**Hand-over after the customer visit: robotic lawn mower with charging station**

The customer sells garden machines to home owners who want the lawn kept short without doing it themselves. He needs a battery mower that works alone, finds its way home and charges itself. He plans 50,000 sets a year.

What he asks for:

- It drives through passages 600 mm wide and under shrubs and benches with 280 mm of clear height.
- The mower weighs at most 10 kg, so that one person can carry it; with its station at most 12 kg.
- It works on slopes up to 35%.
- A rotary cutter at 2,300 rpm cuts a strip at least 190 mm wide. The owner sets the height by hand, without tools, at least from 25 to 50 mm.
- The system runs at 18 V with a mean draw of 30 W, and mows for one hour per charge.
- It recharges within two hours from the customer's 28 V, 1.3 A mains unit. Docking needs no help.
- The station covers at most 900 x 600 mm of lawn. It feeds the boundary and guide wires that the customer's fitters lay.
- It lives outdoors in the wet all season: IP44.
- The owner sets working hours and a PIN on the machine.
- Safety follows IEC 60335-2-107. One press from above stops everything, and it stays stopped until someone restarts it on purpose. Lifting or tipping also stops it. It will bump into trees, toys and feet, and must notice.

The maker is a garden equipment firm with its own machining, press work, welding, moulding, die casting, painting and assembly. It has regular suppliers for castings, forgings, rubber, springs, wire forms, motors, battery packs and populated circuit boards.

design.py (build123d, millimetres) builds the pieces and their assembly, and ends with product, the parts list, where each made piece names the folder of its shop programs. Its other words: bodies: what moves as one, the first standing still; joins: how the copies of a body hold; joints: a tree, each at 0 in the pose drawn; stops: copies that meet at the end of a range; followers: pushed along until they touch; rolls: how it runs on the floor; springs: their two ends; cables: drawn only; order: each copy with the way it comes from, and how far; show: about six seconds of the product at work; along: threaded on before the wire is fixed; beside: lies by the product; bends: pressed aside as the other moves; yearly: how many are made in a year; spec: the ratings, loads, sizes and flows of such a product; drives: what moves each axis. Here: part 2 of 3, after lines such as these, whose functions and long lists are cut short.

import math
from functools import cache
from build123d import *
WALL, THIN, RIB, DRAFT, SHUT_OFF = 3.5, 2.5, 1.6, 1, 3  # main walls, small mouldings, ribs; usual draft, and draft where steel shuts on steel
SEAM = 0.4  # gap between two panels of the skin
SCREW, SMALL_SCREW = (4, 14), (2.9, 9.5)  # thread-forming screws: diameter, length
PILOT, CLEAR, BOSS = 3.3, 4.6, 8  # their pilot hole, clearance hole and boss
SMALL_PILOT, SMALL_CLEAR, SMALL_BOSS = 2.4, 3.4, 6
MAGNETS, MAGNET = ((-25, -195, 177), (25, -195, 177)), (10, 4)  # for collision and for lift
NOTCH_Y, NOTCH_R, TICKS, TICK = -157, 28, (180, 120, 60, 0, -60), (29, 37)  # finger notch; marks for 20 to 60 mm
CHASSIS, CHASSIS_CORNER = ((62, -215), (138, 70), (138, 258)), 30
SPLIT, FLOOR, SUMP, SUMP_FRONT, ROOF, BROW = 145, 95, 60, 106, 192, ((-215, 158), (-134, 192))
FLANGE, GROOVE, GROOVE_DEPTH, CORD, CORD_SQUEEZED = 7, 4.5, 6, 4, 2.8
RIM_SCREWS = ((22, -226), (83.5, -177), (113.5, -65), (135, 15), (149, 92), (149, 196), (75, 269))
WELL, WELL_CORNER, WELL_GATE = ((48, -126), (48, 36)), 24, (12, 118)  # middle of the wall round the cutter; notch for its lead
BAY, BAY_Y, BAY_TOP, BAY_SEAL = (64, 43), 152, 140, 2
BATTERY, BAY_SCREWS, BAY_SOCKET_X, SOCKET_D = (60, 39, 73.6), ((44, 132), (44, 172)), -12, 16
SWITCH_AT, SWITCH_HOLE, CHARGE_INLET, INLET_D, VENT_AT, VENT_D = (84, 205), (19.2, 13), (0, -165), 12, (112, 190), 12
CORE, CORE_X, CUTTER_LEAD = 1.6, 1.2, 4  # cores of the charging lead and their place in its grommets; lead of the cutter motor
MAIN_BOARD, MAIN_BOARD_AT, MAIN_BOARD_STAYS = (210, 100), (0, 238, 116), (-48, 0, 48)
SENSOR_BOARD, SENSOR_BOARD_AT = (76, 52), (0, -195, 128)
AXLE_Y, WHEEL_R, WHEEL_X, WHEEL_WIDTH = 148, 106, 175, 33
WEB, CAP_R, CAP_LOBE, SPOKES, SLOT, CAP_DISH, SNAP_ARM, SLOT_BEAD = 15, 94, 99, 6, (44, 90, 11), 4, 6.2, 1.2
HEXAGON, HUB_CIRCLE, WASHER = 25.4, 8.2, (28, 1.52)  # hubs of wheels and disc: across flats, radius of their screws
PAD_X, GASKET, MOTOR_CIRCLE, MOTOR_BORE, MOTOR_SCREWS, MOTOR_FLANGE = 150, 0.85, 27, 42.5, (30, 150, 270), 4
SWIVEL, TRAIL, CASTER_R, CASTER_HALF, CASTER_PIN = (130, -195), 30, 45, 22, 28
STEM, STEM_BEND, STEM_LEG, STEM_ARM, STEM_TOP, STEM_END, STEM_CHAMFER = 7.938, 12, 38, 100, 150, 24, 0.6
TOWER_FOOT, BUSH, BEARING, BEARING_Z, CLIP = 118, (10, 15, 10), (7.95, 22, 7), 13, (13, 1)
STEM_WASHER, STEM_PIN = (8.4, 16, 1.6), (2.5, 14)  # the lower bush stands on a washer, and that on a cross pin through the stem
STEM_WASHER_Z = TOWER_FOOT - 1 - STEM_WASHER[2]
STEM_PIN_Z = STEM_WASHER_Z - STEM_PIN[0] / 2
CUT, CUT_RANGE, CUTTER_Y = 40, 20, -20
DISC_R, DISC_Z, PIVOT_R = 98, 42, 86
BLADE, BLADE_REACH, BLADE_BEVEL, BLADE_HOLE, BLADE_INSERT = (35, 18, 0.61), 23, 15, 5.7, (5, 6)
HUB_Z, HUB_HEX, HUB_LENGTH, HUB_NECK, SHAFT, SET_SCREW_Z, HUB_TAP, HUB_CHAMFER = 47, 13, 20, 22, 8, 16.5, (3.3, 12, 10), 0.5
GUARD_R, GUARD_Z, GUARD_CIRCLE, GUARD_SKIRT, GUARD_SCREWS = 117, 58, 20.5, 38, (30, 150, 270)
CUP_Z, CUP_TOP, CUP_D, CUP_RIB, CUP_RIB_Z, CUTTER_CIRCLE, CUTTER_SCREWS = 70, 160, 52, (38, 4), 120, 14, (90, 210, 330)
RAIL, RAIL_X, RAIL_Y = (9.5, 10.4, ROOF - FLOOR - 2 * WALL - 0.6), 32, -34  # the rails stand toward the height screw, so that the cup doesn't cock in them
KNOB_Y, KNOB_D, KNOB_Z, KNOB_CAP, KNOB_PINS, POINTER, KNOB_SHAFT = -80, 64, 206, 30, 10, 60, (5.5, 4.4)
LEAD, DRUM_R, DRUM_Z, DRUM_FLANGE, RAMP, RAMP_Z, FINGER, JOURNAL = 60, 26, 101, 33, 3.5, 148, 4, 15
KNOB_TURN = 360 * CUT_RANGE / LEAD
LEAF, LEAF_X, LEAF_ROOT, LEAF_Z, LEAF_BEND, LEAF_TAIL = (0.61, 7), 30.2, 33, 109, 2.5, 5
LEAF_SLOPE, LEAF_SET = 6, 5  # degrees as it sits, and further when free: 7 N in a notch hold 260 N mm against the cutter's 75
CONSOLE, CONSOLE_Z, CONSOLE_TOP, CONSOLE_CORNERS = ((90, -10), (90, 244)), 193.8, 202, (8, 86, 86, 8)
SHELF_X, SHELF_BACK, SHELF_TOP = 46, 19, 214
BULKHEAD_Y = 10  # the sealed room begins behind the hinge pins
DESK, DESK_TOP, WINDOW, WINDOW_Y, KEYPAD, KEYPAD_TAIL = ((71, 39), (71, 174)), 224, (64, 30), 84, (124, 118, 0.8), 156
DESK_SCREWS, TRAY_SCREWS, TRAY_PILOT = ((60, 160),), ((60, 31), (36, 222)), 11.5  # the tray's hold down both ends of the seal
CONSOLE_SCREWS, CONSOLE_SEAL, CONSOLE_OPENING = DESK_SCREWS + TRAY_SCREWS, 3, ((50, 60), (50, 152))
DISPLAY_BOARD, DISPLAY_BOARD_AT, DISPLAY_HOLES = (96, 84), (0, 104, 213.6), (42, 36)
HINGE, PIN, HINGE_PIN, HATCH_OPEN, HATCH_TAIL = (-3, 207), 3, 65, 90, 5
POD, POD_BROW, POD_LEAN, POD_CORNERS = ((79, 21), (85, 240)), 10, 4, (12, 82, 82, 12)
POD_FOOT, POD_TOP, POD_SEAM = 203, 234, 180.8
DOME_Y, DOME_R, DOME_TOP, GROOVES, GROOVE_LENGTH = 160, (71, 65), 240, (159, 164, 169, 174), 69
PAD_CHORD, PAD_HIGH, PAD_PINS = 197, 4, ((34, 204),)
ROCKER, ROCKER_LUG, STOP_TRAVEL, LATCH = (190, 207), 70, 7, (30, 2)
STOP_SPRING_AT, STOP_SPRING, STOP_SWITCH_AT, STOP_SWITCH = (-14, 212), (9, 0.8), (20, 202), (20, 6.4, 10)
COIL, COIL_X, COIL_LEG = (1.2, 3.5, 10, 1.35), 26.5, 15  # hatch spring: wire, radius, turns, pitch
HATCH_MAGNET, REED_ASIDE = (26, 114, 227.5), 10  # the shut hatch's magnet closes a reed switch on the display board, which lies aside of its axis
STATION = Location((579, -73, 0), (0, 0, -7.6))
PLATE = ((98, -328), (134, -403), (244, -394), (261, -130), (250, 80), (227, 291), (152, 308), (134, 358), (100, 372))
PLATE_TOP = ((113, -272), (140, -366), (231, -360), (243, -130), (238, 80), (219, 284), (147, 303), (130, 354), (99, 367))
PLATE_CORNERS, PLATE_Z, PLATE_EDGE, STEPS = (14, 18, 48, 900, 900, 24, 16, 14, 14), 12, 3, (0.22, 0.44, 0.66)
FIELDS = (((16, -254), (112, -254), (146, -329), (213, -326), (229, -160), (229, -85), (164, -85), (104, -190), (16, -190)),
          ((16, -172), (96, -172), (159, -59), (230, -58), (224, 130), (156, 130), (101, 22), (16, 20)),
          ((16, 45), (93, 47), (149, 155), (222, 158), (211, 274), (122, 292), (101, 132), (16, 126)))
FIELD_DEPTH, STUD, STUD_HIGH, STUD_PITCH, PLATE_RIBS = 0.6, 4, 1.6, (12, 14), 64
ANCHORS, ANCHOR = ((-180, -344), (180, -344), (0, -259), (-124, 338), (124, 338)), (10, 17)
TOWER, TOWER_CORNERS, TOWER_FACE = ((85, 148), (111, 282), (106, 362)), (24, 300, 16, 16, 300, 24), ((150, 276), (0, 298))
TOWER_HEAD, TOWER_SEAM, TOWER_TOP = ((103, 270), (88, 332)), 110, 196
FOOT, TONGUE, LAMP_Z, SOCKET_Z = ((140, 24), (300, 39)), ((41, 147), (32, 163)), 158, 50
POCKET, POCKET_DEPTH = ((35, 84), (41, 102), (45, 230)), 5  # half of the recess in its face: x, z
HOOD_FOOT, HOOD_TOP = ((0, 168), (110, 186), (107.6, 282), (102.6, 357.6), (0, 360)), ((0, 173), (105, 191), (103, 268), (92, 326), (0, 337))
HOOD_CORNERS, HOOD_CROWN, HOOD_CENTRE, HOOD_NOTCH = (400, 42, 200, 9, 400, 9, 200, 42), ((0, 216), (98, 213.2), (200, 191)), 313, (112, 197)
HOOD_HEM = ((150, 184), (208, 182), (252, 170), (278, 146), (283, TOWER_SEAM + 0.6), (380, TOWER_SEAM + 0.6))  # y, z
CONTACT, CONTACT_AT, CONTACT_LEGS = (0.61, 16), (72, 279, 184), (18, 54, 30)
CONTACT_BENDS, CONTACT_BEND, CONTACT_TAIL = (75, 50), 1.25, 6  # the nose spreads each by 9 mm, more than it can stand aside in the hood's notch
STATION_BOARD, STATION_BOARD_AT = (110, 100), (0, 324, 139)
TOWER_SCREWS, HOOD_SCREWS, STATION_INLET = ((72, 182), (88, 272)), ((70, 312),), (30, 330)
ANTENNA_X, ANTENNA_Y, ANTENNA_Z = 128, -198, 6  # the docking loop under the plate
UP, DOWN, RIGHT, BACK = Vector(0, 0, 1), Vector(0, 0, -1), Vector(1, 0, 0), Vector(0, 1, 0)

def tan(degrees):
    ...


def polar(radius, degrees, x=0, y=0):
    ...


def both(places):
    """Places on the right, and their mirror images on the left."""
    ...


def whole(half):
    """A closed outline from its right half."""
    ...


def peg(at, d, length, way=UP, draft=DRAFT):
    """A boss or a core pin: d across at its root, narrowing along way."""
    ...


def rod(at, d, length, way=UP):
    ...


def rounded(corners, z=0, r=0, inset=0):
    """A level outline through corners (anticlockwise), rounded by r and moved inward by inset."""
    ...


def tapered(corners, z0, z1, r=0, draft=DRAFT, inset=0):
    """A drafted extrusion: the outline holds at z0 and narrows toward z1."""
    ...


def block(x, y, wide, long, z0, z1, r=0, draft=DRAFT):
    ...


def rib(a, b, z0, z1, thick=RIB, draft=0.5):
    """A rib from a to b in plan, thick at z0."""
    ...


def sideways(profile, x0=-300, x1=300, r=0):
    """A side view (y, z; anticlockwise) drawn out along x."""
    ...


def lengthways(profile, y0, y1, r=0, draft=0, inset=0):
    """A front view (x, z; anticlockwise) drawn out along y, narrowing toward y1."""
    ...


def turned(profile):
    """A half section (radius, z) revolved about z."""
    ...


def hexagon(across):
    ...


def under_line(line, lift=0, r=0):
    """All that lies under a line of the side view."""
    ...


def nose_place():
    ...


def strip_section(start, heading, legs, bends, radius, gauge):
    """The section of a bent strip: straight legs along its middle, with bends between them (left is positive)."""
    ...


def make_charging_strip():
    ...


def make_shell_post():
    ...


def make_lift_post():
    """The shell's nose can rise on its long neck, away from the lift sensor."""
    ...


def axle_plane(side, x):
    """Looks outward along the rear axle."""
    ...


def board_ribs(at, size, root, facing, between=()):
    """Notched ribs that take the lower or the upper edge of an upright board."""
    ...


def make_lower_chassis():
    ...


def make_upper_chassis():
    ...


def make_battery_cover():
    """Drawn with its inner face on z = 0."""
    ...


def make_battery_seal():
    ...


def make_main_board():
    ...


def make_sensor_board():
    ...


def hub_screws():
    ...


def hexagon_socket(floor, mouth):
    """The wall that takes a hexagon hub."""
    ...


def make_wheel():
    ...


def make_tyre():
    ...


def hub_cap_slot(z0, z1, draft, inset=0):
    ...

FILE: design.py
def make_hub_cap():
    face, low, hook = WHEEL_WIDTH + 2.2, WHEEL_WIDTH - CAP_DISH, SLOT[1]
    with BuildPart() as cap:
        with BuildSketch(Plane.XY.offset(WHEEL_WIDTH)) as plan:
            Circle(CAP_R)
            with PolarLocations(CAP_LOBE - 13, SPOKES):
                Circle(13)
            fillet(plan.vertices().filter_by(lambda v: abs(math.hypot(v.X, v.Y) - CAP_R) < 0.01), 8)
        extrude(amount=2.2)
        add(turned([(0, low), (31, low), (41, WHEEL_WIDTH), (0, WHEEL_WIDTH)]))
        add(turned([(0, low + 2.2), (30.6, low + 2.2), (40.6, face), (0, face)]), mode=Mode.SUBTRACT)
        with PolarLocations(0, SPOKES):
            add(hub_cap_slot(face, face + SLOT_BEAD, 30, -2.4))
            add(hub_cap_slot(WHEEL_WIDTH, face + SLOT_BEAD, -1), mode=Mode.SUBTRACT)
        # snap arms under the ends of the slots
        arm = [(hook + 0.3, WHEEL_WIDTH), (hook, WEB - 0.1), (hook - 0.8, WEB - 0.1), (hook - 0.8, WEB - 0.8), (hook + 0.6, WEB - 4), (hook + 1.6, WEB - 4), (hook + 2.2, WHEEL_WIDTH)]
        with PolarLocations(0, SPOKES):
            add(lengthways(arm, -4, 4) & block(hook, 0, 12, SNAP_ARM, WHEEL_WIDTH, 0, draft=SHUT_OFF))
    return cap.part


def make_hub_washer():
    with BuildPart() as washer:
        with BuildSketch():
            Circle(WASHER[0] / 2)
            Circle(2, mode=Mode.SUBTRACT)
            with Locations(hub_screws()):
                Circle(2.2, mode=Mode.SUBTRACT)
        extrude(amount=WASHER[1])
    return washer.part


def motor_flange():
    with BuildSketch(mode=Mode.PRIVATE) as flange:
        Circle(MOTOR_BORE / 2 + 4.5)
        with Locations([polar(MOTOR_CIRCLE, a) for a in MOTOR_SCREWS]):
            Circle(6)
            Circle(CLEAR / 2, mode=Mode.SUBTRACT)
    return flange.sketch


def make_motor_gasket():
    with BuildPart() as gasket:
        extrude(motor_flange(), 1)
        Hole(MOTOR_BORE / 2, 2)
    return gasket.part


# ---------------------------------------------------------------- casters


def make_caster_wheel_half():
    """One of two equal shells; z = 0 is the wheel's middle. Its bearing is held between a shoulder and the clip on the axle."""
    _, outside, _ = BEARING
    seat, side = (outside - 0.1) / 2, CASTER_HALF - THIN
    with BuildPart() as half:
        with BuildSketch(Plane.XZ):
            with BuildLine():
                ThreePointArc((CASTER_R, 0), (CASTER_R - 1.3, 9), (CASTER_R - 4.2, CASTER_HALF - 3.5))
                ThreePointArc((CASTER_R - 4.2, CASTER_HALF - 3.5), (CASTER_R - 6.2, CASTER_HALF - 0.9), (CASTER_R - 9.4, CASTER_HALF))
                Polyline((CASTER_R - 9.4, CASTER_HALF), (seat + 0.6, CASTER_HALF), (seat + 0.07, CASTER_HALF - 1), (seat, BEARING_Z), (9.5, BEARING_Z), (9.3, 0), (11.5, 0),
                         (11.7, BEARING_Z - 3.5), (seat + THIN, BEARING_Z - 1.5), (seat + THIN + 0.2, side), (CASTER_R - 9.4, side), (CASTER_R - 6.9, side - 1.8))
                ThreePointArc((CASTER_R - 6.9, side - 1.8), (CASTER_R - 4.3, 9), (CASTER_R - WALL, 0))
                Line((CASTER_R - WALL, 0), (CASTER_R, 0))
            make_face()
        revolve(axis=Axis.Z)
        with PolarLocations(0, 6, 30):
            add(lengthways([(11, 0), (CASTER_R - 2, 0), (CASTER_R - 3, 9), (CASTER_R - 7, side + 0.5), (12.5, side + 0.5), (11, 10)], -2, 2) & block(28, 0, 50, 1.4, 0, 22, draft=-0.7))
        # a pin and a hole set the two shells to each other
        add([peg((x, 0, 0), 6.4, side + 1, draft=-0.7) for x in (CASTER_PIN, -CASTER_PIN)])
        add(peg((CASTER_PIN, 0, 0), 3, 3, DOWN, 2))
        add(peg((-CASTER_PIN, 0, 0), 3.15, side, draft=0.5), mode=Mode.SUBTRACT)
        add(peg((CASTER_PIN, 0, CASTER_HALF), 3.4, side, DOWN, 0.5), mode=Mode.SUBTRACT)
    return half.part


def stem_path():
    """Corners of the caster's rod, from the axle's end to the top of the stem."""
    return [Vector(-STEM_END, TRAIL, CASTER_R), Vector(STEM_LEG, TRAIL, CASTER_R), Vector(STEM_LEG, TRAIL, STEM_ARM), Vector(0, 0, STEM_ARM), Vector(0, 0, STEM_TOP)]


def make_caster_stem():
    corners = stem_path()
    with BuildPart() as stem:
        with BuildLine() as path:
            start = corners[0]
            for before, p, after in zip(corners, corners[1:], corners[2:]):
                a, b = (p - before).normalized(), (after - p).normalized()
                Line(start, p - a * STEM_BEND)
                TangentArc(p - a * STEM_BEND, start := p + b * STEM_BEND, tangent=a)
            Line(start, corners[-1])
        with BuildSketch(Plane(corners[0], z_dir=RIGHT)):
            Circle(STEM / 2)
        sweep(path=path.line)
        chamfer(stem.faces().filter_by(GeomType.PLANE).edges(), STEM_CHAMFER)
        add(rod((-STEM, 0, STEM_PIN_Z), STEM_PIN[0], 2 * STEM, RIGHT), mode=Mode.SUBTRACT)
    return stem.part


# ---------------------------------------------------------------- cutter, about its axis and at its height over the floor


def make_motor_cup():
    reach, thick = CUP_RIB
    finger_z, tip = RAMP_Z + FINGER / 2 + 0.13, KNOB_Y - CUTTER_Y + DRUM_R - RAMP - 3
    with BuildPart() as cup:
        add(peg((0, 0, CUP_TOP), CUP_D, CUP_TOP - CUP_Z, DOWN))
        # ribs that run in the rails, and the finger that rides on the height screw
        add(block(0, RAIL_Y - CUTTER_Y, 2 * reach, thick, CUP_TOP, CUP_RIB_Z, draft=0.5))
        finger = whole([(FINGER / 2, finger_z - FINGER / 2), (FINGER / 2 + 0.15, CUP_TOP)])
        add(lengthways(finger, tip - 1, -20, (1.97, 0, 0, 1.97)) & block(0, tip + 15, 20, 30, CUP_TOP, CUP_RIB_Z))
        add([peg((*polar(GUARD_CIRCLE, a), CUP_Z + 1), BOSS - 0.3, CUP_Z + 1 - GUARD_Z, DOWN) for a in GUARD_SCREWS])
        add(peg((0, 0, CUP_TOP), CUP_D - 2 * THIN, CUP_TOP - CUP_Z - WALL, DOWN), mode=Mode.SUBTRACT)
        add([peg((*polar(GUARD_CIRCLE, a), GUARD_Z), PILOT, 12.5, draft=0.5) for a in GUARD_SCREWS], mode=Mode.SUBTRACT)
        with Locations((0, 0, CUP_Z + WALL)):
            Hole(8.1, WALL)
            with Locations([polar(CUTTER_CIRCLE, a) for a in CUTTER_SCREWS]):
                Hole(SMALL_CLEAR / 2, WALL)
        add(cup_notch(), mode=Mode.SUBTRACT)
    return cup.part


def cup_notch():
    """The motor's lead leaves the cup here."""
    return lengthways(whole([(4.5, CUP_TOP - 20), (5.6, CUP_TOP + 1)]), 10, 45, (4, 0, 0, 4))


def make_guide_rail():
    """Drawn lying on its back; its slot opens along z."""
    deep, wide, long = RAIL
    with BuildPart() as rail:
        add(block(0, 0, long, wide, 0, deep, draft=0.5))
        add(block(0, 0, long + 2, CUP_RIB[1] + 0.2, RAIL_X + deep - CUP_RIB[0] - 0.2, deep, draft=-0.5), mode=Mode.SUBTRACT)
    return rail.part


def ramp_height(angle):
    return RAMP_Z + LEAD * (angle - 90) / 360


def make_height_screw():
    """A drum whose rim is one coarse thread: two thirds of a turn lift the cutter through its range."""
    top, shoulder, neck = RAMP_Z + CUT_RANGE + 8, ROOF - WALL - 3.8, ROOF + 2.5
    shaft, flat = KNOB_SHAFT
    lean, first, last = (top - DRUM_Z) * tan(0.5), 90 - KNOB_TURN, 90 + KNOB_TURN
    with BuildPart() as screw:
        with BuildSketch(Plane.XZ):
            Polygon((7, DRUM_Z), (DRUM_FLANGE, DRUM_Z), (DRUM_FLANGE, DRUM_Z + WALL), (DRUM_R, DRUM_Z + WALL), (DRUM_R - lean, top), (DRUM_R - RAMP + lean, top), (DRUM_R - RAMP, DRUM_Z + WALL),
                    (9.7, DRUM_Z + WALL), (8.3, shoulder), (JOURNAL / 2, shoulder), (JOURNAL / 2 - 0.1, neck), (shaft + 0.1, neck), (shaft, KNOB_Z), (PILOT / 2, KNOB_Z), (PILOT / 2 - 0.11, neck - 0.6),
                    (0, neck - 0.6), (0, neck - 2.6), (5.3, neck - 2.6), align=None)
        revolve(axis=Axis.Z)
        angles = [first - 1 + (last - first + 2) * k / 24 for k in range(25)]
        gaps = [Wire.make_polygon([(*polar(r, a), ramp_height(a) + h) for r, h in ((DRUM_R - 8, 0), (DRUM_R + 4, 0), (DRUM_R + 4, 60), (DRUM_R - 8, 60))]) for a in angles]
        add(Solid.make_loft(gaps), mode=Mode.SUBTRACT)
        add([Rot(0, 0, a) * block(DRUM_R, 0, 14, FINGER - 0.02, ramp_height(a) - 0.1, top + 1, draft=-1.5) for a in (first, last)], mode=Mode.SUBTRACT)
        # a notch for each 10 mm of height, and a flat for the knob
        with BuildSketch(Plane.XY.offset(DRUM_Z)):
            with PolarLocations(DRUM_FLANGE, len(TICKS), -KNOB_TURN, 2 * KNOB_TURN, endpoint=True):
                Rectangle(2 * (DRUM_FLANGE - DRUM_R) - 0.8, 4)
        extrude(amount=WALL, mode=Mode.SUBTRACT)
        add(Rot(0, 0, POINTER) * block(flat + 3, 0, 6, 12, neck, KNOB_Z + 1, draft=-0.5), mode=Mode.SUBTRACT)
    return screw.part


def leaf_legs():
    """Straight lengths and bends of the locking spring: it ends in a V that drops into a notch."""
    gauge, _ = LEAF
    middle, heel, slant = LEAF_BEND + gauge / 2, 4.5, 1.7
    arm = (LEAF_ROOT - heel - middle * math.sqrt(2) - slant * math.sqrt(0.5)) / math.cos(math.radians(LEAF_SLOPE))
    return (LEAF_TAIL + heel, arm, slant, 3), (-LEAF_SLOPE, LEAF_SLOPE - 45, 90)


def make_locking_spring():
    """Drawn with its screw hole on the origin."""
    gauge, wide = LEAF
    with BuildPart() as leaf:
        extrude(Plane.XZ * strip_section((-LEAF_TAIL, gauge / 2), 0, *leaf_legs(), LEAF_BEND, gauge), wide / 2, both=True)
        with Locations((0, 0, gauge)):
            Hole(SMALL_CLEAR / 2, 1)
    return leaf.part


def make_height_knob():
    """Drawn with its pointer along x."""
    top, foot, (shaft, flat) = KNOB_Z + THIN, ROOF + 1, KNOB_SHAFT
    with BuildPart() as knob:
        with BuildSketch(Plane.XZ):
            Polygon((CLEAR / 2, KNOB_Z), (shaft + 0.1, KNOB_Z), (shaft + 0.2, ROOF + 3), (shaft + 2.3, ROOF + 3), (shaft + 2.5, KNOB_Z), (KNOB_D / 2 - 7, KNOB_Z), (KNOB_D / 2 - 5, KNOB_Z - 2), (KNOB_D / 2 - THIN, foot), (KNOB_D / 2, foot),
                    (KNOB_D / 2 - 2.8, top - 3), (KNOB_D / 2 - 6, top), (CLEAR / 2, top), align=None)
        revolve(axis=Axis.Z)
        add(block(flat + 1.2, 0, 2.2, 7.5, KNOB_Z, ROOF + 3, draft=0.5))
        with PolarLocations(0, 12, 15):
            add(block(KNOB_D / 2 - 2.2, 0, 3.6, 3, foot, top - 2.5, 1.2, 3) - peg((0, 0, foot), KNOB_D - 4, 16, draft=11))
        with Locations([(x, 0, top) for x in (KNOB_PINS, -KNOB_PINS)]):
            Hole(1.5, THIN)
    return knob.part


def make_knob_cap():
    """Covers the knob's screw and points at the marks."""
    seat = KNOB_Z + THIN
    with BuildPart() as cap:
        add(peg((0, 0, seat), KNOB_CAP, 6.5, draft=4))
        fillet(cap.edges().sort_by(Axis.Z)[-1], 1.5)
        add(block(KNOB_CAP / 2 + 4, 0, 14, 6, seat, seat + 3, 2.8, 3))
        add(peg((0, 0, seat), KNOB_CAP - 4, 4.5, draft=4), mode=Mode.SUBTRACT)
        # six-sided pins, whose corners bite into the knob's round holes
        with Locations([(x, 0) for x in (KNOB_PINS, -KNOB_PINS)]):
            add(tapered(hexagon(2.92), seat + 5, seat - 3.5, draft=0.5))
        chamfer(cap.edges().group_by(Axis.Z)[0], 0.4)
    return cap.part


def guard_mouth():
    """The skirt is open in front, where the grass comes in."""
    return block(0, -GUARD_R, 300, 170, GUARD_Z - 2 * THIN, 20, draft=-20)


def make_guard():
    deck = GUARD_Z - THIN
    with BuildPart() as guard:
        with BuildSketch(Plane.XZ):
            Polygon((15.5, deck), (GUARD_R - 6, deck), (GUARD_R - 3.4, deck - 3), (GUARD_R - THIN, GUARD_SKIRT), (GUARD_R, GUARD_SKIRT), (GUARD_R - 1, deck - 2), (GUARD_R - 5, GUARD_Z), (15.5, GUARD_Z), align=None)
        revolve(axis=Axis.Z)
        add(guard_mouth(), mode=Mode.SUBTRACT)
        with PolarLocations(0, 18):
            add(lengthways([(29, GUARD_Z - 1), (GUARD_R - 7, GUARD_Z - 1), (GUARD_R - 7, GUARD_Z + 2), (29, GUARD_Z + 9)], -2, 2) & block(70, 0, 81, 1.9, GUARD_Z - 1, GUARD_Z + 10))
        add([turned([(r - 0.9, GUARD_Z), (r + 0.9, GUARD_Z), (r + 0.8, GUARD_Z + high), (r - 0.8, GUARD_Z + high)]) for r, high in ((30, 9.5), (57, 5), (84, 3.5))])
        with Locations([(*polar(GUARD_CIRCLE, a), GUARD_Z) for a in GUARD_SCREWS]):
            Hole(CLEAR / 2, THIN)
    return guard.part


def make_disc_hub():
    """Drawn standing on z = 0."""
    _, drilled, tapped = HUB_TAP
    with BuildPart() as hub:
        with BuildSketch():
            RegularPolygon(HEXAGON / 2, 6, major_radius=False)
        extrude(amount=HUB_HEX)
        with BuildSketch(Plane.XY.offset(HUB_HEX)):
            Circle(HUB_NECK / 2)
        extrude(amount=HUB_LENGTH - HUB_HEX)
        chamfer(hub.edges().sort_by(Axis.Z)[-1], HUB_CHAMFER)
        with Locations((0, 0, HUB_LENGTH)):
            CounterSinkHole(SHAFT / 2, SHAFT / 2 + HUB_CHAMFER, counter_sink_angle=90)
        add([rod((x, y, 0), 4, tapped) + rod((x, y, 0), HUB_TAP[0], drilled) for x, y in hub_screws()], mode=Mode.SUBTRACT)
        add(rod((0, 0, SET_SCREW_Z), 4, HUB_NECK, -RIGHT), mode=Mode.SUBTRACT)
    return hub.part


def insert_room():
    """An M4 insert is moulded in over each blade."""
    return rod((0, 0, DISC_Z), *BLADE_INSERT)


def make_blade_disc():
    top, floor = DISC_Z + WALL, HUB_Z - THIN
    with BuildPart() as disc:
        with BuildSketch(Plane.XZ):
            Polygon((0, floor), (16, floor), (19, DISC_Z), (DISC_R, DISC_Z), (DISC_R - 0.3, DISC_Z + 8), (DISC_R - 2.5, DISC_Z + 8), (DISC_R - 2.8, top), (20.5, top), (18, HUB_Z), (0, HUB_Z), align=None)
        revolve(axis=Axis.Z)
        add(hexagon_socket(HUB_Z, HUB_Z + 4.5))
        add([rib(polar(21, a), polar(DISC_R - 2 if a % 120 else PIVOT_R, a), top - 1, top + 4, 2) for a in range(0, 360, 60)])
        add([peg((*polar(PIVOT_R, a), top), 10.4, 5) for a in (0, 120, 240)])
        with PolarLocations(PIVOT_R, 3):
            add(insert_room() + rod((0, 0, DISC_Z), CLEAR, 10), mode=Mode.SUBTRACT)
        with Locations([(x, y, HUB_Z) for x, y in hub_screws()]):
            Hole(2.2, THIN)
    return disc.part


def make_blade():
    """Drawn about its pivot; both long edges are ground."""
    long, wide, gauge = BLADE
    run = gauge / tan(BLADE_BEVEL)
    with BuildPart() as blade:
        with BuildSketch(Plane.YZ.offset(BLADE_REACH - long)):
            Polygon((-wide / 2, 0), (wide / 2, 0), (wide / 2 - run, gauge), (-wide / 2 + run, gauge), align=None)
        extrude(amount=long)
        Hole(BLADE_HOLE / 2, 2)
    return blade.part


# ---------------------------------------------------------------- console, hatch and stop button


def console_body(depth):
    """A low tray with two shelves at the hinge and a desk for the keypad."""
    top = CONSOLE_TOP - depth
    tray = tapered(whole(CONSOLE), CONSOLE_Z, SHELF_TOP - depth, CONSOLE_CORNERS, 1.5, depth)
    tray -= [block(0, 0, 2 * (SHELF_X - 0.3 + depth), 80, top, 230, draft=-DRAFT), block(0, SHELF_BACK + 150 - depth, 300, 300, top, 230, draft=-DRAFT)]
    return tray + tapered(whole(DESK), top - 1, DESK_TOP - depth, 10, 3, depth)


def tube(x, y, root, length, d):
    """A hollow peg that guides a spring."""
    way = UP if length > 0 else DOWN
    return peg((x, y, root), d, abs(length), way, 2) - peg((x, y, root), d - 3.6, abs(length), way, -0.5)


def pin_holes(at, d, x0, x1):
    return [rod((side * x0, *at), d, x1 - x0, RIGHT * side) for side in (1, -1)]


def display_screws():
    return [(x, DISPLAY_BOARD_AT[1] + side * DISPLAY_HOLES[1]) for x, in both([DISPLAY_HOLES[:1]]) for side in (1, -1)]


def make_console():
    ceiling, seat, (wide, long, _) = DESK_TOP - THIN, DISPLAY_BOARD_AT[2], STOP_SWITCH
    pivot_y, pivot_z = ROCKER
    with BuildPart() as console:
        add(console_body(0))
        add(console_body(THIN), mode=Mode.SUBTRACT)
        add(rib((-95, BULKHEAD_Y), (95, BULKHEAD_Y), CONSOLE_Z, SHELF_TOP, 1.8, -0.5) & console_body(THIN / 2))
        add([peg((x, y, ROOF), BOSS - 0.4, ceiling - ROOF, draft=-0.5) for x, y in both(DESK_SCREWS)])
        add([peg((x, y, ROOF), PILOT, ceiling - ROOF, draft=0.5) for x, y in both(DESK_SCREWS)], mode=Mode.SUBTRACT)
        # the tray's bosses are blind, and end under the hatch and the stop button
        add([peg((x, y, ROOF), BOSS - 0.4, CONSOLE_TOP - THIN - ROOF, draft=-0.5) for x, y in both(TRAY_SCREWS)])
        add([peg((x, y, CONSOLE_TOP), BOSS - 0.4, ROOF + TRAY_PILOT + 2 - CONSOLE_TOP) for x, y in both(TRAY_SCREWS)])
        add([peg((x, y, ROOF), PILOT, TRAY_PILOT, draft=0.5) for x, y in both(TRAY_SCREWS)], mode=Mode.SUBTRACT)
        add([peg((x, y, seat), SMALL_BOSS, ceiling - seat, draft=-DRAFT) for x, y in display_screws()])
        add([peg((x, y, seat), SMALL_PILOT, ceiling - seat + 0.7, draft=0.5) for x, y in display_screws()], mode=Mode.SUBTRACT)
        add([block(0, WINDOW_Y, *WINDOW, ceiling, DESK_TOP, 2), block(0, KEYPAD_TAIL, 24, 3, ceiling, DESK_TOP, 1)], mode=Mode.SUBTRACT)
        # a rib keeps the hatch's spring on its pin
        add(block(COIL_X - 3.4, HINGE[0] + 2, 2, 10, CONSOLE_TOP, HINGE[1] + 2.5))
        # lugs of the stop button, seats of its spring and its switch
        add([block(x, pivot_y, 6, 8.4, CONSOLE_TOP, pivot_z + 4) for x, in both([(ROCKER_LUG - 3,)])])
        add(tube(*STOP_SPRING_AT, CONSOLE_TOP, 12, STOP_SPRING[0] - 2.4))
        add(block(*STOP_SWITCH_AT, wide + 4, long + 4, CONSOLE_TOP, CONSOLE_TOP + 6) - block(*STOP_SWITCH_AT, wide + 0.1, long + 0.1, CONSOLE_TOP, CONSOLE_TOP + 6, draft=-0.5))
        add(block(*STOP_SWITCH_AT, wide - 4, long - 2.4, CONSOLE_TOP - THIN, CONSOLE_TOP), mode=Mode.SUBTRACT)
        add(pin_holes(HINGE, PIN - 0.06, SHELF_X - 2, 95) + pin_holes(ROCKER, PIN - 0.06, ROCKER_LUG - 7, ROCKER_LUG + 1), mode=Mode.SUBTRACT)
    return console.part


def make_console_seal():
    plan, corners = whole([(CONSOLE[0][0], BULKHEAD_Y - 1), CONSOLE[1]]), (2, *CONSOLE_CORNERS[1:3], 2)
    with BuildPart() as seal:
        extrude(Face(rounded(plan, 0, corners, -2), [rounded(plan, 0, corners, 5)]), CONSOLE_SEAL, UP)
    return seal.part


@cache
def pod_body(depth):
    """Hatch and stop button as one solid, with the round boss that runs over both."""
    (front, start), (rear, end) = POD
    brow = [(front + POD_BROW * (rear - front) / (end - start), start + POD_BROW), (rear, end)]
    low, high = rounded(whole(POD), POD_FOOT - 1, POD_CORNERS, depth), rounded(whole(brow), POD_TOP - depth, POD_CORNERS, POD_LEAN + depth * 0.87)
    pod = Solid.make_loft([low, high], True)
    pod = pod.fillet(4 - depth, pod.faces().sort_by(Axis.Z)[-1].edges())
    slope = depth * 0.42
    return pod + Pos(0, DOME_Y) * turned([(0, POD_TOP - depth), (DOME_R[0] - slope, POD_TOP - depth), (DOME_R[1] - slope, DOME_TOP - depth), (0, DOME_TOP - depth)])


def hatch_zone():
    """The pod's front part."""
    return sideways([(0, POD_FOOT), (POD_SEAM - 0.3, POD_FOOT), (POD_SEAM - 0.75, 245), (0, 245)])


def hatch_notch():
    """The hatch's front wall is open under its tongue."""
    return block(0, 0, 2 * SHELF_X - 1, 70, SHELF_TOP - THIN, 200, draft=-3)


def make_hatch():
    (hinge_y, hinge_z), (wide, reach), under = HINGE, LATCH, DOME_TOP - THIN
    edge, tongue = POD_SEAM - 0.7, SHELF_X - 1
    with BuildPart() as hatch:
        add(pod_body(0) & hatch_zone())
        add(block(0, 14 + (hinge_y - HATCH_TAIL) / 2, 2 * tongue, 28 - hinge_y + HATCH_TAIL, SHELF_TOP - THIN, SHELF_TOP, draft=0))
        add(pod_body(THIN), mode=Mode.SUBTRACT)
        add(hatch_notch(), mode=Mode.SUBTRACT)
        add([block(0, y, GROOVE_LENGTH, 1.6, DOME_TOP, DOME_TOP - 0.6, 0.7, 10) for y in GROOVES], mode=Mode.SUBTRACT)
        # hinge ears and the latch tongue
        ear = [(hinge_y - 4, hinge_z - 4), (hinge_y + 4, hinge_z - 4), (hinge_y + 6, SHELF_TOP - 1), (hinge_y - 4.3, SHELF_TOP - 1)]
        add([sideways(ear, x - 1.5, x + 1.5, (3.7, 3.7, 0, 0)) & block(x, hinge_y, 3, 30, SHELF_TOP, 200, draft=0.6) for x, in both([(tongue - 1.5,)])])
        add(pin_holes(HINGE, PIN + 0.2, tongue - 4, tongue + 1), mode=Mode.SUBTRACT)
        tip = POD_SEAM + 0.8 + reach
        add(sideways([(edge - 1.6, under - 5.4), (tip - 2.6, under - 5.4), (tip, under - 0.7), (tip, under - 0.3), (edge + 0.3, under - 0.3), (edge - 0.3, under + 0.5), (edge - 1.8, under + 0.5)], -wide / 2, wide / 2))
        # boss and seat of the magnet
        deep = under - HATCH_MAGNET[2]
        add(peg(HATCH_MAGNET, MAGNET[0] + 2.6, deep, draft=-0.5))
        add([rod(HATCH_MAGNET, MAGNET[0] + 0.15, MAGNET[1]), peg(HATCH_MAGNET, MAGNET[0] - 0.8, deep, draft=0.5)], mode=Mode.SUBTRACT)
    return hatch.part


def rocker_sole():
    """The stop button's lower edge in side view: its front rests on the tray, and its back meets the tray when it is pressed."""
    (pivot_y, pivot_z), turn = ROCKER, math.radians(STOP_TRAVEL)
    front, back = POD_SEAM + 0.45, POD[1][1] - 0.6
    heel = pivot_z + (CONSOLE_TOP - pivot_z + (back - pivot_y) * math.sin(turn)) / math.cos(turn)
    return (front, CONSOLE_TOP + 0.01), (back + 10, heel + 10 * (heel - CONSOLE_TOP) / (back - front))


def rocker_zone():
    """The pod's rear part."""
    front, back = rocker_sole()
    return sideways([front, back, (back[0], 245), (POD_SEAM + 0.9, 245)])


def make_stop_button():
    under = DOME_TOP - THIN
    with BuildPart() as rocker:
        add(pod_body(0) & rocker_zone())
        add(pod_body(THIN), mode=Mode.SUBTRACT)
        # what follows is: spring guide, finger on the switch, pivots, holes for the pad
        add(tube(*STOP_SPRING_AT, under, -12, STOP_SPRING[0] - 2.4))
        add(block(*STOP_SWITCH_AT, 1.8, 8, CONSOLE_TOP + STOP_SWITCH[2] + 2.5, under, draft=-0.5))
        add(pin_holes(ROCKER, PIN + 0.2, ROCKER_LUG, 85), mode=Mode.SUBTRACT)
        with Locations([(x, y, DOME_TOP) for x, y in both(PAD_PINS)]):
            Hole(1.6, THIN)
    return rocker.part


def pad_body(depth):
    """The orange pad: a segment of the boss, high along its chord."""
    rim, top = DOME_Y + DOME_R[1], DOME_TOP + PAD_HIGH - depth
    wedge = sideways([(PAD_CHORD + depth, DOME_TOP), (rim + 5, DOME_TOP), (rim + 5, top - 2.2), (PAD_CHORD + 1.5 + depth, top)], r=(0, 0, 0, 1.2 if not depth else 0))
    return wedge & peg((0, DOME_Y, DOME_TOP), 2 * (DOME_R[1] - depth), 8, draft=15)


def make_stop_pad():
    with BuildPart() as pad:
        add(pad_body(0))
        add([peg((x, y, DOME_TOP), 3, THIN + 1, DOWN, 2) for x, y in both(PAD_PINS)])
    return pad.part


def coil_legs():
    """Angles by which the hatch spring's legs spread to the hatch and to the tray."""
    wire, radius, _, _ = COIL
    room = SHELF_TOP - THIN - HINGE[1] - radius - wire / 2, HINGE[1] - CONSOLE_TOP - radius - wire / 2
    return [math.degrees(math.asin(gap / COIL_LEG)) for gap in room]


def coil_ends():
    """Where each leg leaves the coil, and its tip; the coil winds about z."""
    _, radius, turns, pitch = COIL
    up, down = coil_legs()
    first, last = Vector(*polar(radius, 90 + up)), Vector(*polar(radius, 270 - down), pitch * (turns + (180 - up - down) / 360))
    return (first, first + Vector(*polar(COIL_LEG, up))), (last, last + Vector(*polar(COIL_LEG, -down)))


def make_hatch_spring():
    """A torsion spring on the right hinge pin. Its coils are drawn as a sleeve"""
    wire, radius, _, _ = COIL
    (first, first_tip), (last, last_tip) = coil_ends()
    with BuildPart() as spring:
        with BuildSketch(Plane.XZ):
            with Locations((radius, last.Z / 2)):
                SlotCenterToCenter(last.Z, wire, rotation=90)
        revolve(axis=Axis.Z)
        add([rod(root, wire - 0.02, COIL_LEG, tip - root) for root, tip in ((first, first_tip), (last, last_tip))])
    return spring.part


def make_stop_spring():
    """A compression spring. Its coils are drawn as a sleeve"""
    outside, wire = STOP_SPRING
    with BuildPart() as spring:
        with BuildSketch():
            Circle(outside / 2)
            Circle(outside / 2 - wire, mode=Mode.SUBTRACT)
        extrude(amount=DOME_TOP - THIN - CONSOLE_TOP)
    return spring.part


# ---------------------------------------------------------------- charging station


def plate_line(share, z, inset=0):
    """An outline of the plate between its edge (0) and its flat top (1)."""
    half = [(a[0] + (b[0] - a[0]) * share, a[1] + (b[1] - a[1]) * share) for a, b in zip(PLATE, PLATE_TOP)]
    return rounded(whole(half), z, PLATE_CORNERS + PLATE_CORNERS[::-1], inset)


def plate_body(depth):
    lines = [plate_line(0, 0, depth - 0.1), plate_line(0, PLATE_EDGE, 0)] if not depth else [plate_line(0, PLATE_EDGE - depth * 1.001, depth)]
    return Solid.make_loft([*lines, plate_line(1, PLATE_Z - depth, depth / 3)], True)


def tongue_body(depth):
    """The part of the plate that rises into the tower's foot."""
    return tapered(whole(TONGUE), PLATE_Z - 4, 30, 6, 2, depth) & under_line(FOOT, -depth)


def studs():
    """Staggered rows of studs on the six fields."""
    def inside(x, y, field):
        crossings = 0
        for (ax, ay), (bx, by) in zip(field, field[1:] + field[:1]):
            share = min(max(((x - ax) * (bx - ax) + (y - ay) * (by - ay)) / ((bx - ax) ** 2 + (by - ay) ** 2), 0), 1)
            if math.hypot(x - ax - share * (bx - ax), y - ay - share * (by - ay)) < STUD + 0.6:
                return False
            crossings += (ay > y) != (by > y) and x < ax + (y - ay) * (bx - ax) / (by - ay)
        return crossings % 2

    across, along_plate = STUD_PITCH
    places = [(22 + i * across, (j + i % 2 / 2) * along_plate) for i in range(18) for j in range(-24, 22)]
    return both([p for p in places if any(inside(*p, field) for field in FIELDS)])


def plain_plate():
    """The station's plate without its studs."""
    under, (hole, seat) = PLATE_Z - WALL, ANCHOR
    with BuildPart() as plate:
        add(plate_body(0))
        add(tongue_body(0))
        add([plate_body(WALL), tongue_body(THIN)], mode=Mode.SUBTRACT)
        # steps up the two ramps
        ramps = [block(x, -380, 140, 70, 0, 20, draft=0) for x, in both([(205,)])]
        for share in STEPS:
            z = PLATE_EDGE + (PLATE_Z - PLATE_EDGE) * share
            step = block(0, 0, 600, 900, z - 0.9, 20, draft=0) - Solid.extrude(Face(plate_line(share, 0)), UP * 20)
            add([step & ramp & Solid.extrude(Face(plate_line(share - 0.2, 0)), UP * 20) for ramp in ramps], mode=Mode.SUBTRACT)
        add([tapered([(side * x, y) for x, y in field][::side], PLATE_Z - FIELD_DEPTH, PLATE_Z + 1, 6, 0) for field in FIELDS for side in (1, -1)], mode=Mode.SUBTRACT)
        # ribs underneath with notches for the docking loop, and the uprights of the board
        runs = [((x, -240), (x, 270 if abs(x) > 50 else 130)) for x in range(-160, 161, PLATE_RIBS)] + [((x, -330), (x, -225)) for x in (-196, 196)]
        runs += [((-208, y), (208, y)) for y in range(-230, 271, PLATE_RIBS) if not 130 < y < 180]
        add([rib(a, b, under + 0.5, 0, 2, 1) for a, b in runs])
        ways = [block(x, 0, 3.4, 480, ANTENNA_Z + 1.6, 0, draft=-3) for x in (ANTENNA_X, -ANTENNA_X)] + [block(0, ANTENNA_Y, 2 * ANTENNA_X, 3.4, ANTENNA_Z + 1.6, 0, draft=-3)]
        add(ways, mode=Mode.SUBTRACT)
        add(board_ribs(STATION_BOARD_AT, STATION_BOARD, PLATE_Z, -1) + [peg((x, y, under + 1), seat + 5, under - 3.5, DOWN) for x, y in ANCHORS])
        # holes for the anchors, the tower's screws and the docking loop
        anchors = [peg((x, y, PLATE_Z + 1), seat, 6, DOWN, 3) + rod((x, y, 0), hole, 8) for x, y in ANCHORS]
        add(anchors + [rod((x, y, under), CLEAR, WALL) for x, y in both(TOWER_SCREWS)] + [rod((*STATION_INLET, under), 9, WALL)], mode=Mode.SUBTRACT)
    return plate.part


def make_station_plate():
    with BuildPart() as plate:
        add(plain_plate())
        # grip studs, six-sided
        with Locations([(x, y, PLATE_Z - FIELD_DEPTH) for x, y in studs()]):
            add(tapered(hexagon(STUD), -0.5, STUD_HIGH, draft=0))
    return plate.part

@cache
def tower_body(depth):
    """A long foot, a housing with a hollow face, and a head that the hood covers."""
    body = tapered(whole(TOWER), PLATE_Z, TOWER_SEAM - depth, TOWER_CORNERS, 2, depth)
    body += tapered(whole(TOWER_HEAD), TOWER_SEAM - depth, TOWER_TOP - depth, (0, 10, 10, 0), 2, depth)
    before = tapered([(-150, 100), (150, 100), *whole(TOWER_FACE)], 20, 220, (0, 0, 0, 700, 0), -1.5, -depth)
    recess = Pos(0, tower_face(0) + POCKET_DEPTH + depth) * Rot(-1.5, 0, 0) * lengthways(whole(POCKET), 0, -25, 5, -4, -depth)
    return body - (before - under_line(FOOT, -depth)) - recess


def tower_face(z):
    """y of the tower's face in its middle."""
    return TOWER_FACE[1][1] - 7.5 + (z - 20) * tan(1.5)


def tongue_notch():
    return tapered(whole(TONGUE), PLATE_Z - 4, 32, 6, 2, -SEAM) + block(0, TONGUE[0][1] - 2, 2 * TONGUE[0][0] - 2, 12, 0, 32, draft=2)


def make_station_tower():
    contact_x, contact_y, contact_z = CONTACT_AT
    with BuildPart() as tower:
        add(tower_body(0))
        # bosses for the contacts
        add([peg((x, contact_y, contact_z), BOSS, 16, BACK, -DRAFT) for x, in both([(contact_x,)])])
        add(tower_body(THIN), mode=Mode.SUBTRACT)
        add(tongue_notch(), mode=Mode.SUBTRACT)
        add([peg((x, y, PLATE_Z), BOSS - 0.4, 30, draft=-0.5) & tower_body(THIN / 2) for x, y in both(TOWER_SCREWS)])
        add([r & tower_body(THIN / 2) for r in board_ribs(STATION_BOARD_AT, STATION_BOARD, TOWER_TOP - THIN, -1)])
        add([peg((x, y, PLATE_Z), PILOT, 30, draft=0.5) & tower_body(THIN - 0.3) for x, y in both(TOWER_SCREWS)], mode=Mode.SUBTRACT)
        add([rod((x, y, TOWER_TOP - THIN), CLEAR, THIN) for x, y in both(HOOD_SCREWS)], mode=Mode.SUBTRACT)
        add(tower_holes(), mode=Mode.SUBTRACT)
    return tower.part


def tower_holes(more=0):
    """Lamp, the contacts' screws and leads, and the socket at the back."""
    contact_x, contact_y, contact_z = CONTACT_AT
    front = [rod((0, tower_face(LAMP_Z) + POCKET_DEPTH + 3.5, LAMP_Z), 5, 8 + more, -BACK)]
    front += [rod((x, contact_y + 14.3, contact_z), PILOT, 15 + more, -BACK) for x, in both([(contact_x,)])]
    front += [rod((x, tower_face(contact_z) + 2, contact_z - 16), 4, 12 + more, -BACK) for x, in both([(contact_x,)])]
    return front + [rod((0, TOWER[2][1] - 5, SOCKET_Z), SOCKET_D, 8 + more, BACK)]


@cache
def hood_body(depth):
    sections = [rounded(whole(half), z, HOOD_CORNERS, depth) for half, z in ((HOOD_FOOT, TOWER_SEAM - 1), (HOOD_TOP, HOOD_CROWN[0][1] + 1))]
    (_, apex), crease, rim = [(r, z - depth) for r, z in HOOD_CROWN]
    section = Wire([Edge.make_tangent_arc((0, 0, apex), RIGHT, (crease[0], 0, crease[1])),
                    *Wire.make_polygon([(crease[0], 0, crease[1]), (rim[0], 0, rim[1]), (rim[0], 0, 50), (0, 0, 50), (0, 0, apex)], False).edges()])
    return Solid.make_loft(sections, True) & Pos(0, HOOD_CENTRE) * Rot(0, 0, 90) * Solid.revolve(Face(section), 360, Axis.Z)


def hood_opening(lift=0):
    return under_line(HOOD_HEM, lift, 14) + block(0, 170, HOOD_NOTCH[0], 60, HOOD_NOTCH[1] + lift, 150, draft=-20)


def make_station_hood():
    with BuildPart() as hood:
        add(hood_body(0))
        add(hood_body(THIN), mode=Mode.SUBTRACT)
        add(hood_opening(), mode=Mode.SUBTRACT)
        # bosses
        add([peg((x, y, TOWER_TOP), BOSS - 0.4, 30, draft=-0.5) & hood_body(THIN / 2) for x, y in both(HOOD_SCREWS)])
        add([peg((x, y, TOWER_TOP), PILOT, 16, draft=0.5) for x, y in both(HOOD_SCREWS)], mode=Mode.SUBTRACT)
    return hood.part


def make_station_contact():
    """Drawn with its screw hole on the origin; its arm rises along z"""
    gauge, wide = CONTACT
    with BuildPart() as contact:
        extrude(Plane.XZ * strip_section((-CONTACT_TAIL, gauge / 2), 0, CONTACT_LEGS, CONTACT_BENDS, CONTACT_BEND, gauge), wide / 2, both=True)
        with Locations((0, 0, gauge)):
            Hole(CLEAR / 2, 1)
    return contact.part


# ---------------------------------------------------------------- bought parts, modelled simply


def make_screw(d, length, head, high, point):
    """A pan head screw with a six-lobe drive, drawn as a hexagon"""
    tip = (0.1 * d, 0.8 * d) if point else (0.39 * d, 0.12 * d)
    with BuildPart() as screw:
        add(turned([(0, -length), (tip[0], -length), (d / 2, tip[1] - length), (d / 2, 0), (head / 2, 0), (head / 2, high * 0.55), (head / 3, high), (0, high)]))
        add(tapered(hexagon(0.75 * d), high, high * 0.35, draft=0), mode=Mode.SUBTRACT)
    return screw.part


def make_set_screw():
    with BuildPart() as screw:
        add(turned([(0, -6), (1.55, -6), (2, -5.5), (2, 0), (0, 0)]))
        add(tapered(hexagon(2), 0, -2.5, draft=0), mode=Mode.SUBTRACT)
    return screw.part


def make_blade_screw():
    shoulder = DISC_Z - CUT
    with BuildPart() as screw:
        add(turned([(0, -6), (1.55, -6), (2, -5.5), (2, 0), (2.7, 0), (2.7, shoulder), (5, shoulder), (5, shoulder + 1), (3.5, shoulder + 2.4), (0, shoulder + 2.4)]))
        add(tapered(hexagon(3), shoulder + 2.4, shoulder + 0.4, draft=0), mode=Mode.SUBTRACT)
    return screw.part


def make_sleeve(bore, outside, z0, z1):
    """Bearing rings, washers and threaded inserts."""
    with BuildPart() as sleeve:
        with BuildSketch(Plane.XY.offset(z0)):
            Circle(outside / 2)
            Circle(bore / 2, mode=Mode.SUBTRACT)
        extrude(amount=z1 - z0)
    return sleeve.part


def make_pin(d, length, edge=0.3):
    """Dowel pins and disc magnets."""
    with BuildPart() as pin:
        Cylinder(d / 2, length, align=(Align.CENTER, Align.CENTER, Align.MIN))
        chamfer(pin.edges().filter_by(GeomType.CIRCLE), edge)
    return pin.part


def make_stem_bush():
    outside, flange, length = BUSH
    with BuildPart() as bush:
        add(turned([(4.02, 1 - length), (outside / 2 - 0.3, 1 - length), (outside / 2, 2 - length), (outside / 2, 0), (flange / 2, 0), (flange / 2, 1), (4.02, 1)]))
    return bush.part


def make_wheel_motor():
    """Brushless motor and three-stage planetary gear; z = 0 is the face of its flange."""
    with BuildPart() as case:
        extrude(motor_flange(), MOTOR_FLANGE)
        add(turned([(0, -92), (17, -92), (18.5, -90), (18.5, -45), (20, -45), (21, -44), (21, 0), (16, MOTOR_FLANGE), (15, 17), (0, 17)]))
        add(rod((0, 0, -10), 12.1, 30), mode=Mode.SUBTRACT)
    return case.part


def hub_face():
    """From the gearmotor's flange to the wheel's web."""
    return WHEEL_X + WEB - PAD_X - GASKET


def make_wheel_motor_output():
    with BuildPart() as output:
        add(rod((0, 0, -9.9), 12, 29))
        add(tapered(hexagon(HEXAGON), 18, hub_face(), draft=0))
        chamfer(output.faces().sort_by(Axis.Z)[-1].edges(), 0.6)
        add([rod((x, y, hub_face()), 4, 11, DOWN) for x, y in hub_screws()], mode=Mode.SUBTRACT)
    return output.part


def make_cutter_motor():
    """z = 0 is its mounting face."""
    with BuildPart() as case:
        add(turned([(SHAFT / 2 + 0.05, -2), (8, -2), (8, 0), (20.4, 0), (21, 0.6), (21, 60), (19, 62), (0, 62), (0, 55), (SHAFT / 2 + 0.05, 55)]))
        add([rod((*polar(CUTTER_CIRCLE, a), 0), 3, 7) for a in CUTTER_SCREWS], mode=Mode.SUBTRACT)
    return case.part


def make_cutter_rotor():
    end = HUB_Z + 2 - CUP_Z - WALL
    with BuildPart() as rotor:
        add(turned([(0, end), (SHAFT / 2 - 0.5, end), (SHAFT / 2 - 0.01, end + 0.5), (SHAFT / 2 - 0.01, 54.9), (0, 54.9)]))
        add(block(-SHAFT / 2 - 0.5, 0, 2, SHAFT, end, end + 18, draft=0), mode=Mode.SUBTRACT)
    return rotor.part


def make_battery():
    """Five 18650 cells, three and two, under a protection board. Its plug stands off the middle, so that it goes in one way only."""
    wide, long, high = BATTERY
    with BuildPart() as pack:
        with BuildSketch():
            RectangleRounded(wide, long, 9)
        extrude(amount=high)
        add(rod((BAY_SOCKET_X, 0, high), 10.8, 10))
        chamfer(pack.edges().group_by(Axis.Z)[0] + pack.edges().group_by(Axis.Z)[-1], 1)
    return pack.part


def snap_barbs(hole, wall):
    """Half section of a round part that snaps into a hole; z = 0 is the wall's outer face."""
    return [(hole / 2 - 0.05, 0), (hole / 2 - 0.05, -wall - 0.05), (hole / 2 + 0.4, -wall - 0.05), (hole / 2 - 0.6, -wall - 3)]


def make_vent():
    with BuildPart() as vent:
        add(turned([(0, 4), (7.5, 4), (8.5, 3), (8.5, 0), *snap_barbs(VENT_D, WALL), (VENT_D / 2 - 1.4, -WALL - 3), (VENT_D / 2 - 1.2, 2), (0, 2)]))
    return vent.part


def make_grommet():
    """Grips and seals the two cores of the charging lead."""
    with BuildPart() as grommet:
        add(turned([(0, 2), (7, 2), (8, 1), (8, 0), *snap_barbs(INLET_D + 0.6, WALL), (0, -WALL - 3)]))
        with Locations([(x, 0, 2) for x, in both([(CORE_X,)])]):
            Hole(CORE / 2)
    return grommet.part


def make_station_socket():
    with BuildPart() as socket:
        add(turned([(0, -2), (5.5, -2), (5.5, 8), (7.5, 8), (7.5, 2), (10, 2), (10, 0), *snap_barbs(SOCKET_D, THIN + 0.7), (6.5, -14), (0, -14)]))
    return socket.part


def make_battery_socket():
    with BuildPart() as socket:
        add(turned([(0, -8.5), (5.45, -8.5), (5.45, 1), (6.4, 2), (10, 2), (10, 0), *snap_barbs(SOCKET_D, THIN), (6.5, -12), (0, -12)]))
    return socket.part


def make_light_pipe():
    with BuildPart() as pipe:
        add(turned([(0, 1.6), (2, 1.3), (3, 0.6), (3, 0), *snap_barbs(5, THIN + 0.4), (1.9, -12), (0, -12)]))
    return pipe.part


def make_cutter_grommet():
    """Closes the notch in the well's wall; drawn in place."""
    (wide, top), y, floor = WELL_GATE, WELL[1][1], FLOOR + WALL
    with BuildPart() as grommet:
        add(block(0, y, wide + 0.6, 2.5, floor + CORD_SQUEEZED, top + 0.3, draft=0))
        add([block(0, y + side * 2.5, wide + 5, 2.5, floor + GROOVE_DEPTH, top + 2, draft=0) for side in (1, -1)])
        add(rod((0, y - 5, top - 7), CUTTER_LEAD, 10, BACK), mode=Mode.SUBTRACT)
    return grommet.part


def make_cord(plan, corner, inset):
    """A sealing cord as it lies in its groove, before it is squeezed."""
    path = rounded(whole(plan), CORD / 2, corner, inset)
    with BuildPart() as cord:
        with BuildSketch(Plane(path @ 0, z_dir=path % 0)):
            Circle(CORD / 2)
        sweep(path=path)
    return cord.part


def make_main_switch():
    wide, long = SWITCH_HOLE
    with BuildPart() as switch:
        add(block(0, 0, wide - 0.2, long - 0.2, 0, -14, draft=0))
        add([block(0, 0, wide + 4, long + 4, 0, 2, 2), block(0, 0, wide - 3, long - 3, 2, 5, 2, 15)])
        add(lengthways(whole([(wide / 2 - 0.2, -9), (wide / 2 + 0.5, -WALL - 0.05)]), -3, 3))
        add([block(x, 0, 0.8, 4.8, -14, -21, draft=0) for x in (-4, 4)])
    return switch.part


def make_stop_switch():
    wide, long, high = STOP_SWITCH
    with BuildPart() as switch:
        add(block(0, 0, wide, long, 0, high, draft=0))
        add([block(x, 0, 0.6, 2.4, 0, -5, draft=0) for x in (-6, 6)])
        add(rod((0, 0, high), 3.6, 6, DOWN), mode=Mode.SUBTRACT)
    return switch.part


def make_keypad():
    wide, long, gauge = KEYPAD
    middle = (DESK[0][1] + DESK[1][1]) / 2 - 3
    with BuildPart() as keypad:
        with BuildSketch():
            with Locations((0, middle)):
                RectangleRounded(wide, long, 6)
            with Locations((0, WINDOW_Y)):
                RectangleRounded(*WINDOW, 2, mode=Mode.SUBTRACT)
        extrude(amount=gauge)
        with BuildSketch(Plane.XY.offset(gauge)):
            with Locations((0, WINDOW_Y + 46)):
                with GridLocations(22, 16, 5, 3):
                    RectangleRounded(17, 11, 3)
        extrude(amount=0.5)
    return keypad.part


def make_slab(wide, long, high):
    """The display and its window."""
    with BuildPart() as slab:
        with BuildSketch():
            RectangleRounded(wide, long, 2)
        extrude(amount=high)
    return slab.part


# ---------------------------------------------------------------- places


def facing(at, way):
    """A part whose z axis looks along way; a screw is driven in against it."""
    return Location(Plane(at, z_dir=way))


def upright(at, way):
    """A board on edge, with its parts looking along y * way."""
    return Location(Plane(at, x_dir=(-way, 0, 0), z_dir=(0, way, 0)))


SIDES = (1, -1)
MOTORS = [Location(axle_plane(side, PAD_X + GASKET)) for side in SIDES]
WHEELS = [Location(axle_plane(side, WHEEL_X)) for side in SIDES]
SWIVELS = [Pos(x, y, 0) for x, y in both([SWIVEL])]
CASTER_SIDES = [swivel * Location(Plane((0, TRAIL, CASTER_R), x_dir=(0, side, 0), z_dir=(side, 0, 0))) for swivel in SWIVELS for side in SIDES]
CUTTER = Pos(0, CUTTER_Y, 0)
PIVOTS = [CUTTER * Rot(0, 0, a) * Pos(PIVOT_R, 0, 0) for a in (0, 120, 240)]
KNOB = Pos(0, KNOB_Y, 0)
FLIP = Rot(180, 0, 0)
MAIN_PLACE, SENSOR_PLACE, DISPLAY_PLACE = upright(MAIN_BOARD_AT, -1), upright(SENSOR_BOARD_AT, 1), Pos(DISPLAY_BOARD_AT) * FLIP
STATION_BOARD_PLACE = STATION * upright(STATION_BOARD_AT, -1)
COIL_PLACE = Location(Plane((COIL_X, *HINGE), x_dir=BACK, z_dir=RIGHT))
CONTACTS = [STATION * Location(Plane((side * CONTACT_AT[0], *CONTACT_AT[1:]), x_dir=(-side, 0, 0), z_dir=(0, -1, 0))) for side in SIDES]
STRIPS = [nose_place() * Rot(0, 0, a) for a in (0, 180)]
BAY_COVER_Z = SUMP - BAY_SEAL

if __name__ == "__main__":
    screw, small_screw = make_screw(*SCREW, 7.6, 3.3, True), make_screw(*SMALL_SCREW, 5.5, 2.4, True)
    hub_screw, cutter_screw, post_screw = make_screw(4, 12, 8, 3.1, False), make_screw(3, 8, 5.6, 2.4, False), make_screw(5, 12, 9.5, 3.7, False)
    wheel, tyre, hub_cap, washer, gasket = make_wheel(), make_tyre(), make_hub_cap(), make_hub_washer(), make_motor_gasket()
    wheel_motor, wheel_output, stem, caster_half, bush = make_wheel_motor(), make_wheel_motor_output(), make_caster_stem(), make_caster_wheel_half(), make_stem_bush()
    inner_ring, outer_ring = make_sleeve(BEARING[0], CLIP[0] + 0.2, 0, BEARING[2]), make_sleeve(CLIP[0] + 0.3, BEARING[1], 0, BEARING[2])
    clip, post_insert, blade_insert = make_sleeve(STEM - 0.06, CLIP[0], 0, CLIP[1]), make_sleeve(5, 6, -10, 0), make_sleeve(4, BLADE_INSERT[0], -BLADE_INSERT[1], 0)
    blade, blade_screw, rail, strip, contact = make_blade(), make_blade_screw(), make_guide_rail(), make_charging_strip(), make_station_contact()
    hinge_pin, rocker_pin, magnet = make_pin(PIN, HINGE_PIN), make_pin(PIN, 12), make_pin(*MAGNET, 0.15)
    stem_washer, stem_pin = make_sleeve(*STEM_WASHER[:2], 0, STEM_WASHER[2]), make_pin(*STEM_PIN)
    lift_post, shell_post, grommet = make_lift_post(), make_shell_post(), make_grommet()
    assembly = Compound(children=[
        # chassis
        Pos() * make_lower_chassis(),  # Lower chassis-1
        Pos() * make_upper_chassis(),  # Upper chassis-1
        Pos(0, 0, SPLIT - GROOVE_DEPTH) * make_cord(CHASSIS, CHASSIS_CORNER, -GROOVE / 2),  # Rim sealing cord-1
        Pos(0, 0, FLOOR + WALL) * make_cord(WELL, WELL_CORNER, 0),  # Well sealing cord-1
        *[Pos(x, y, SPLIT + WALL) * screw for x, y in both(RIM_SCREWS)],  # Rim screw
        Pos(*VENT_AT, ROOF) * make_vent(),  # Vent-1
        Pos(*CHARGE_INLET, FLOOR) * FLIP * grommet,  # Charging lead grommet-1
        Pos() * make_cutter_grommet(),  # Cutter lead grommet-1
        Pos(*SWITCH_AT, SUMP) * FLIP * make_main_switch(),  # Main switch-1
        Pos(0, BAY_Y, SUMP + 4) * make_battery(),  # Battery-1
        Pos(BAY_SOCKET_X, BAY_Y, BAY_TOP) * FLIP * make_battery_socket(),  # Battery socket-1
        Pos(0, BAY_Y, BAY_COVER_Z) * make_battery_cover(),  # Battery cover-1
        Pos(0, BAY_Y, BAY_COVER_Z) * make_battery_seal(),  # Battery seal-1
        *[Pos(x, y, BAY_COVER_Z - THIN) * FLIP * screw for x, y in both(BAY_SCREWS)],  # Battery cover screw
        MAIN_PLACE * make_main_board(),  # Main board-1
        SENSOR_PLACE * make_sensor_board(),  # Sensor board-1
        # drive wheels
        *[place * wheel_motor for place in MOTORS],  # Wheel motor
        *[place * wheel_output for place in MOTORS],  # Wheel motor output
        *[place * Pos(0, 0, -GASKET) * gasket for place in MOTORS],  # Motor gasket
        *[place * Pos(*polar(MOTOR_CIRCLE, a), MOTOR_FLANGE) * screw for place in MOTORS for a in MOTOR_SCREWS],  # Wheel motor screw
        *[place * wheel for place in WHEELS],  # Wheel
        *[place * tyre for place in WHEELS],  # Tyre
        *[place * hub_cap for place in WHEELS],  # Hub cap
        *[place * Pos(0, 0, WEB + WALL) * washer for place in WHEELS],  # Hub washer
        *[place * Pos(x, y, WEB + WALL + WASHER[1]) * hub_screw for place in WHEELS for x, y in hub_screws()],  # Wheel screw, thread lock
        # casters
        *[place * stem for place in SWIVELS],  # Caster stem
        *[place * turn * bush for place in SWIVELS for turn in (Pos(0, 0, SPLIT), Pos(0, 0, TOWER_FOOT) * FLIP)],  # Stem bush
        *[place * Pos(0, 0, SPLIT + 1.3) * clip for place in SWIVELS],  # Stem clip
        *[place * Pos(0, 0, STEM_WASHER_Z) * stem_washer for place in SWIVELS],  # Stem washer
        *[place * facing((-STEM_PIN[1] / 2, 0, STEM_PIN_Z), RIGHT) * stem_pin for place in SWIVELS],  # Stem pin
        *[place * caster_half for place in CASTER_SIDES],  # Caster wheel half
        *[place * Pos(0, 0, BEARING_Z) * outer_ring for place in CASTER_SIDES],  # Caster bearing outer ring
        *[place * Pos(0, 0, BEARING_Z) * inner_ring for place in CASTER_SIDES],  # Caster bearing inner ring
        *[place * Pos(0, 0, BEARING_Z + BEARING[2]) * clip for place in CASTER_SIDES],  # Axle clip
        # cutter and its height
        CUTTER * make_motor_cup(),  # Motor cup-1
        CUTTER * Pos(0, 0, CUP_Z + WALL) * make_cutter_motor(),  # Cutter motor-1
        CUTTER * Pos(0, 0, CUP_Z + WALL) * make_cutter_rotor(),  # Cutter motor shaft-1
        *[CUTTER * Pos(*polar(CUTTER_CIRCLE, a), CUP_Z) * FLIP * cutter_screw for a in CUTTER_SCREWS],  # Cutter motor screw, thread lock
        CUTTER * make_guard(),  # Guard-1
        *[CUTTER * Pos(*polar(GUARD_CIRCLE, a), GUARD_Z - THIN) * FLIP * screw for a in GUARD_SCREWS],  # Guard screw
        CUTTER * Pos(0, 0, HUB_Z) * make_disc_hub(),  # Disc hub-1
        CUTTER * facing((0.5 - SHAFT / 2 - 6, 0, HUB_Z + SET_SCREW_Z), -RIGHT) * make_set_screw(),  # Set screw, thread lock-1
        CUTTER * make_blade_disc(),  # Blade disc-1
        CUTTER * Pos(0, 0, HUB_Z - THIN - WASHER[1]) * washer,  # Hub washer-3
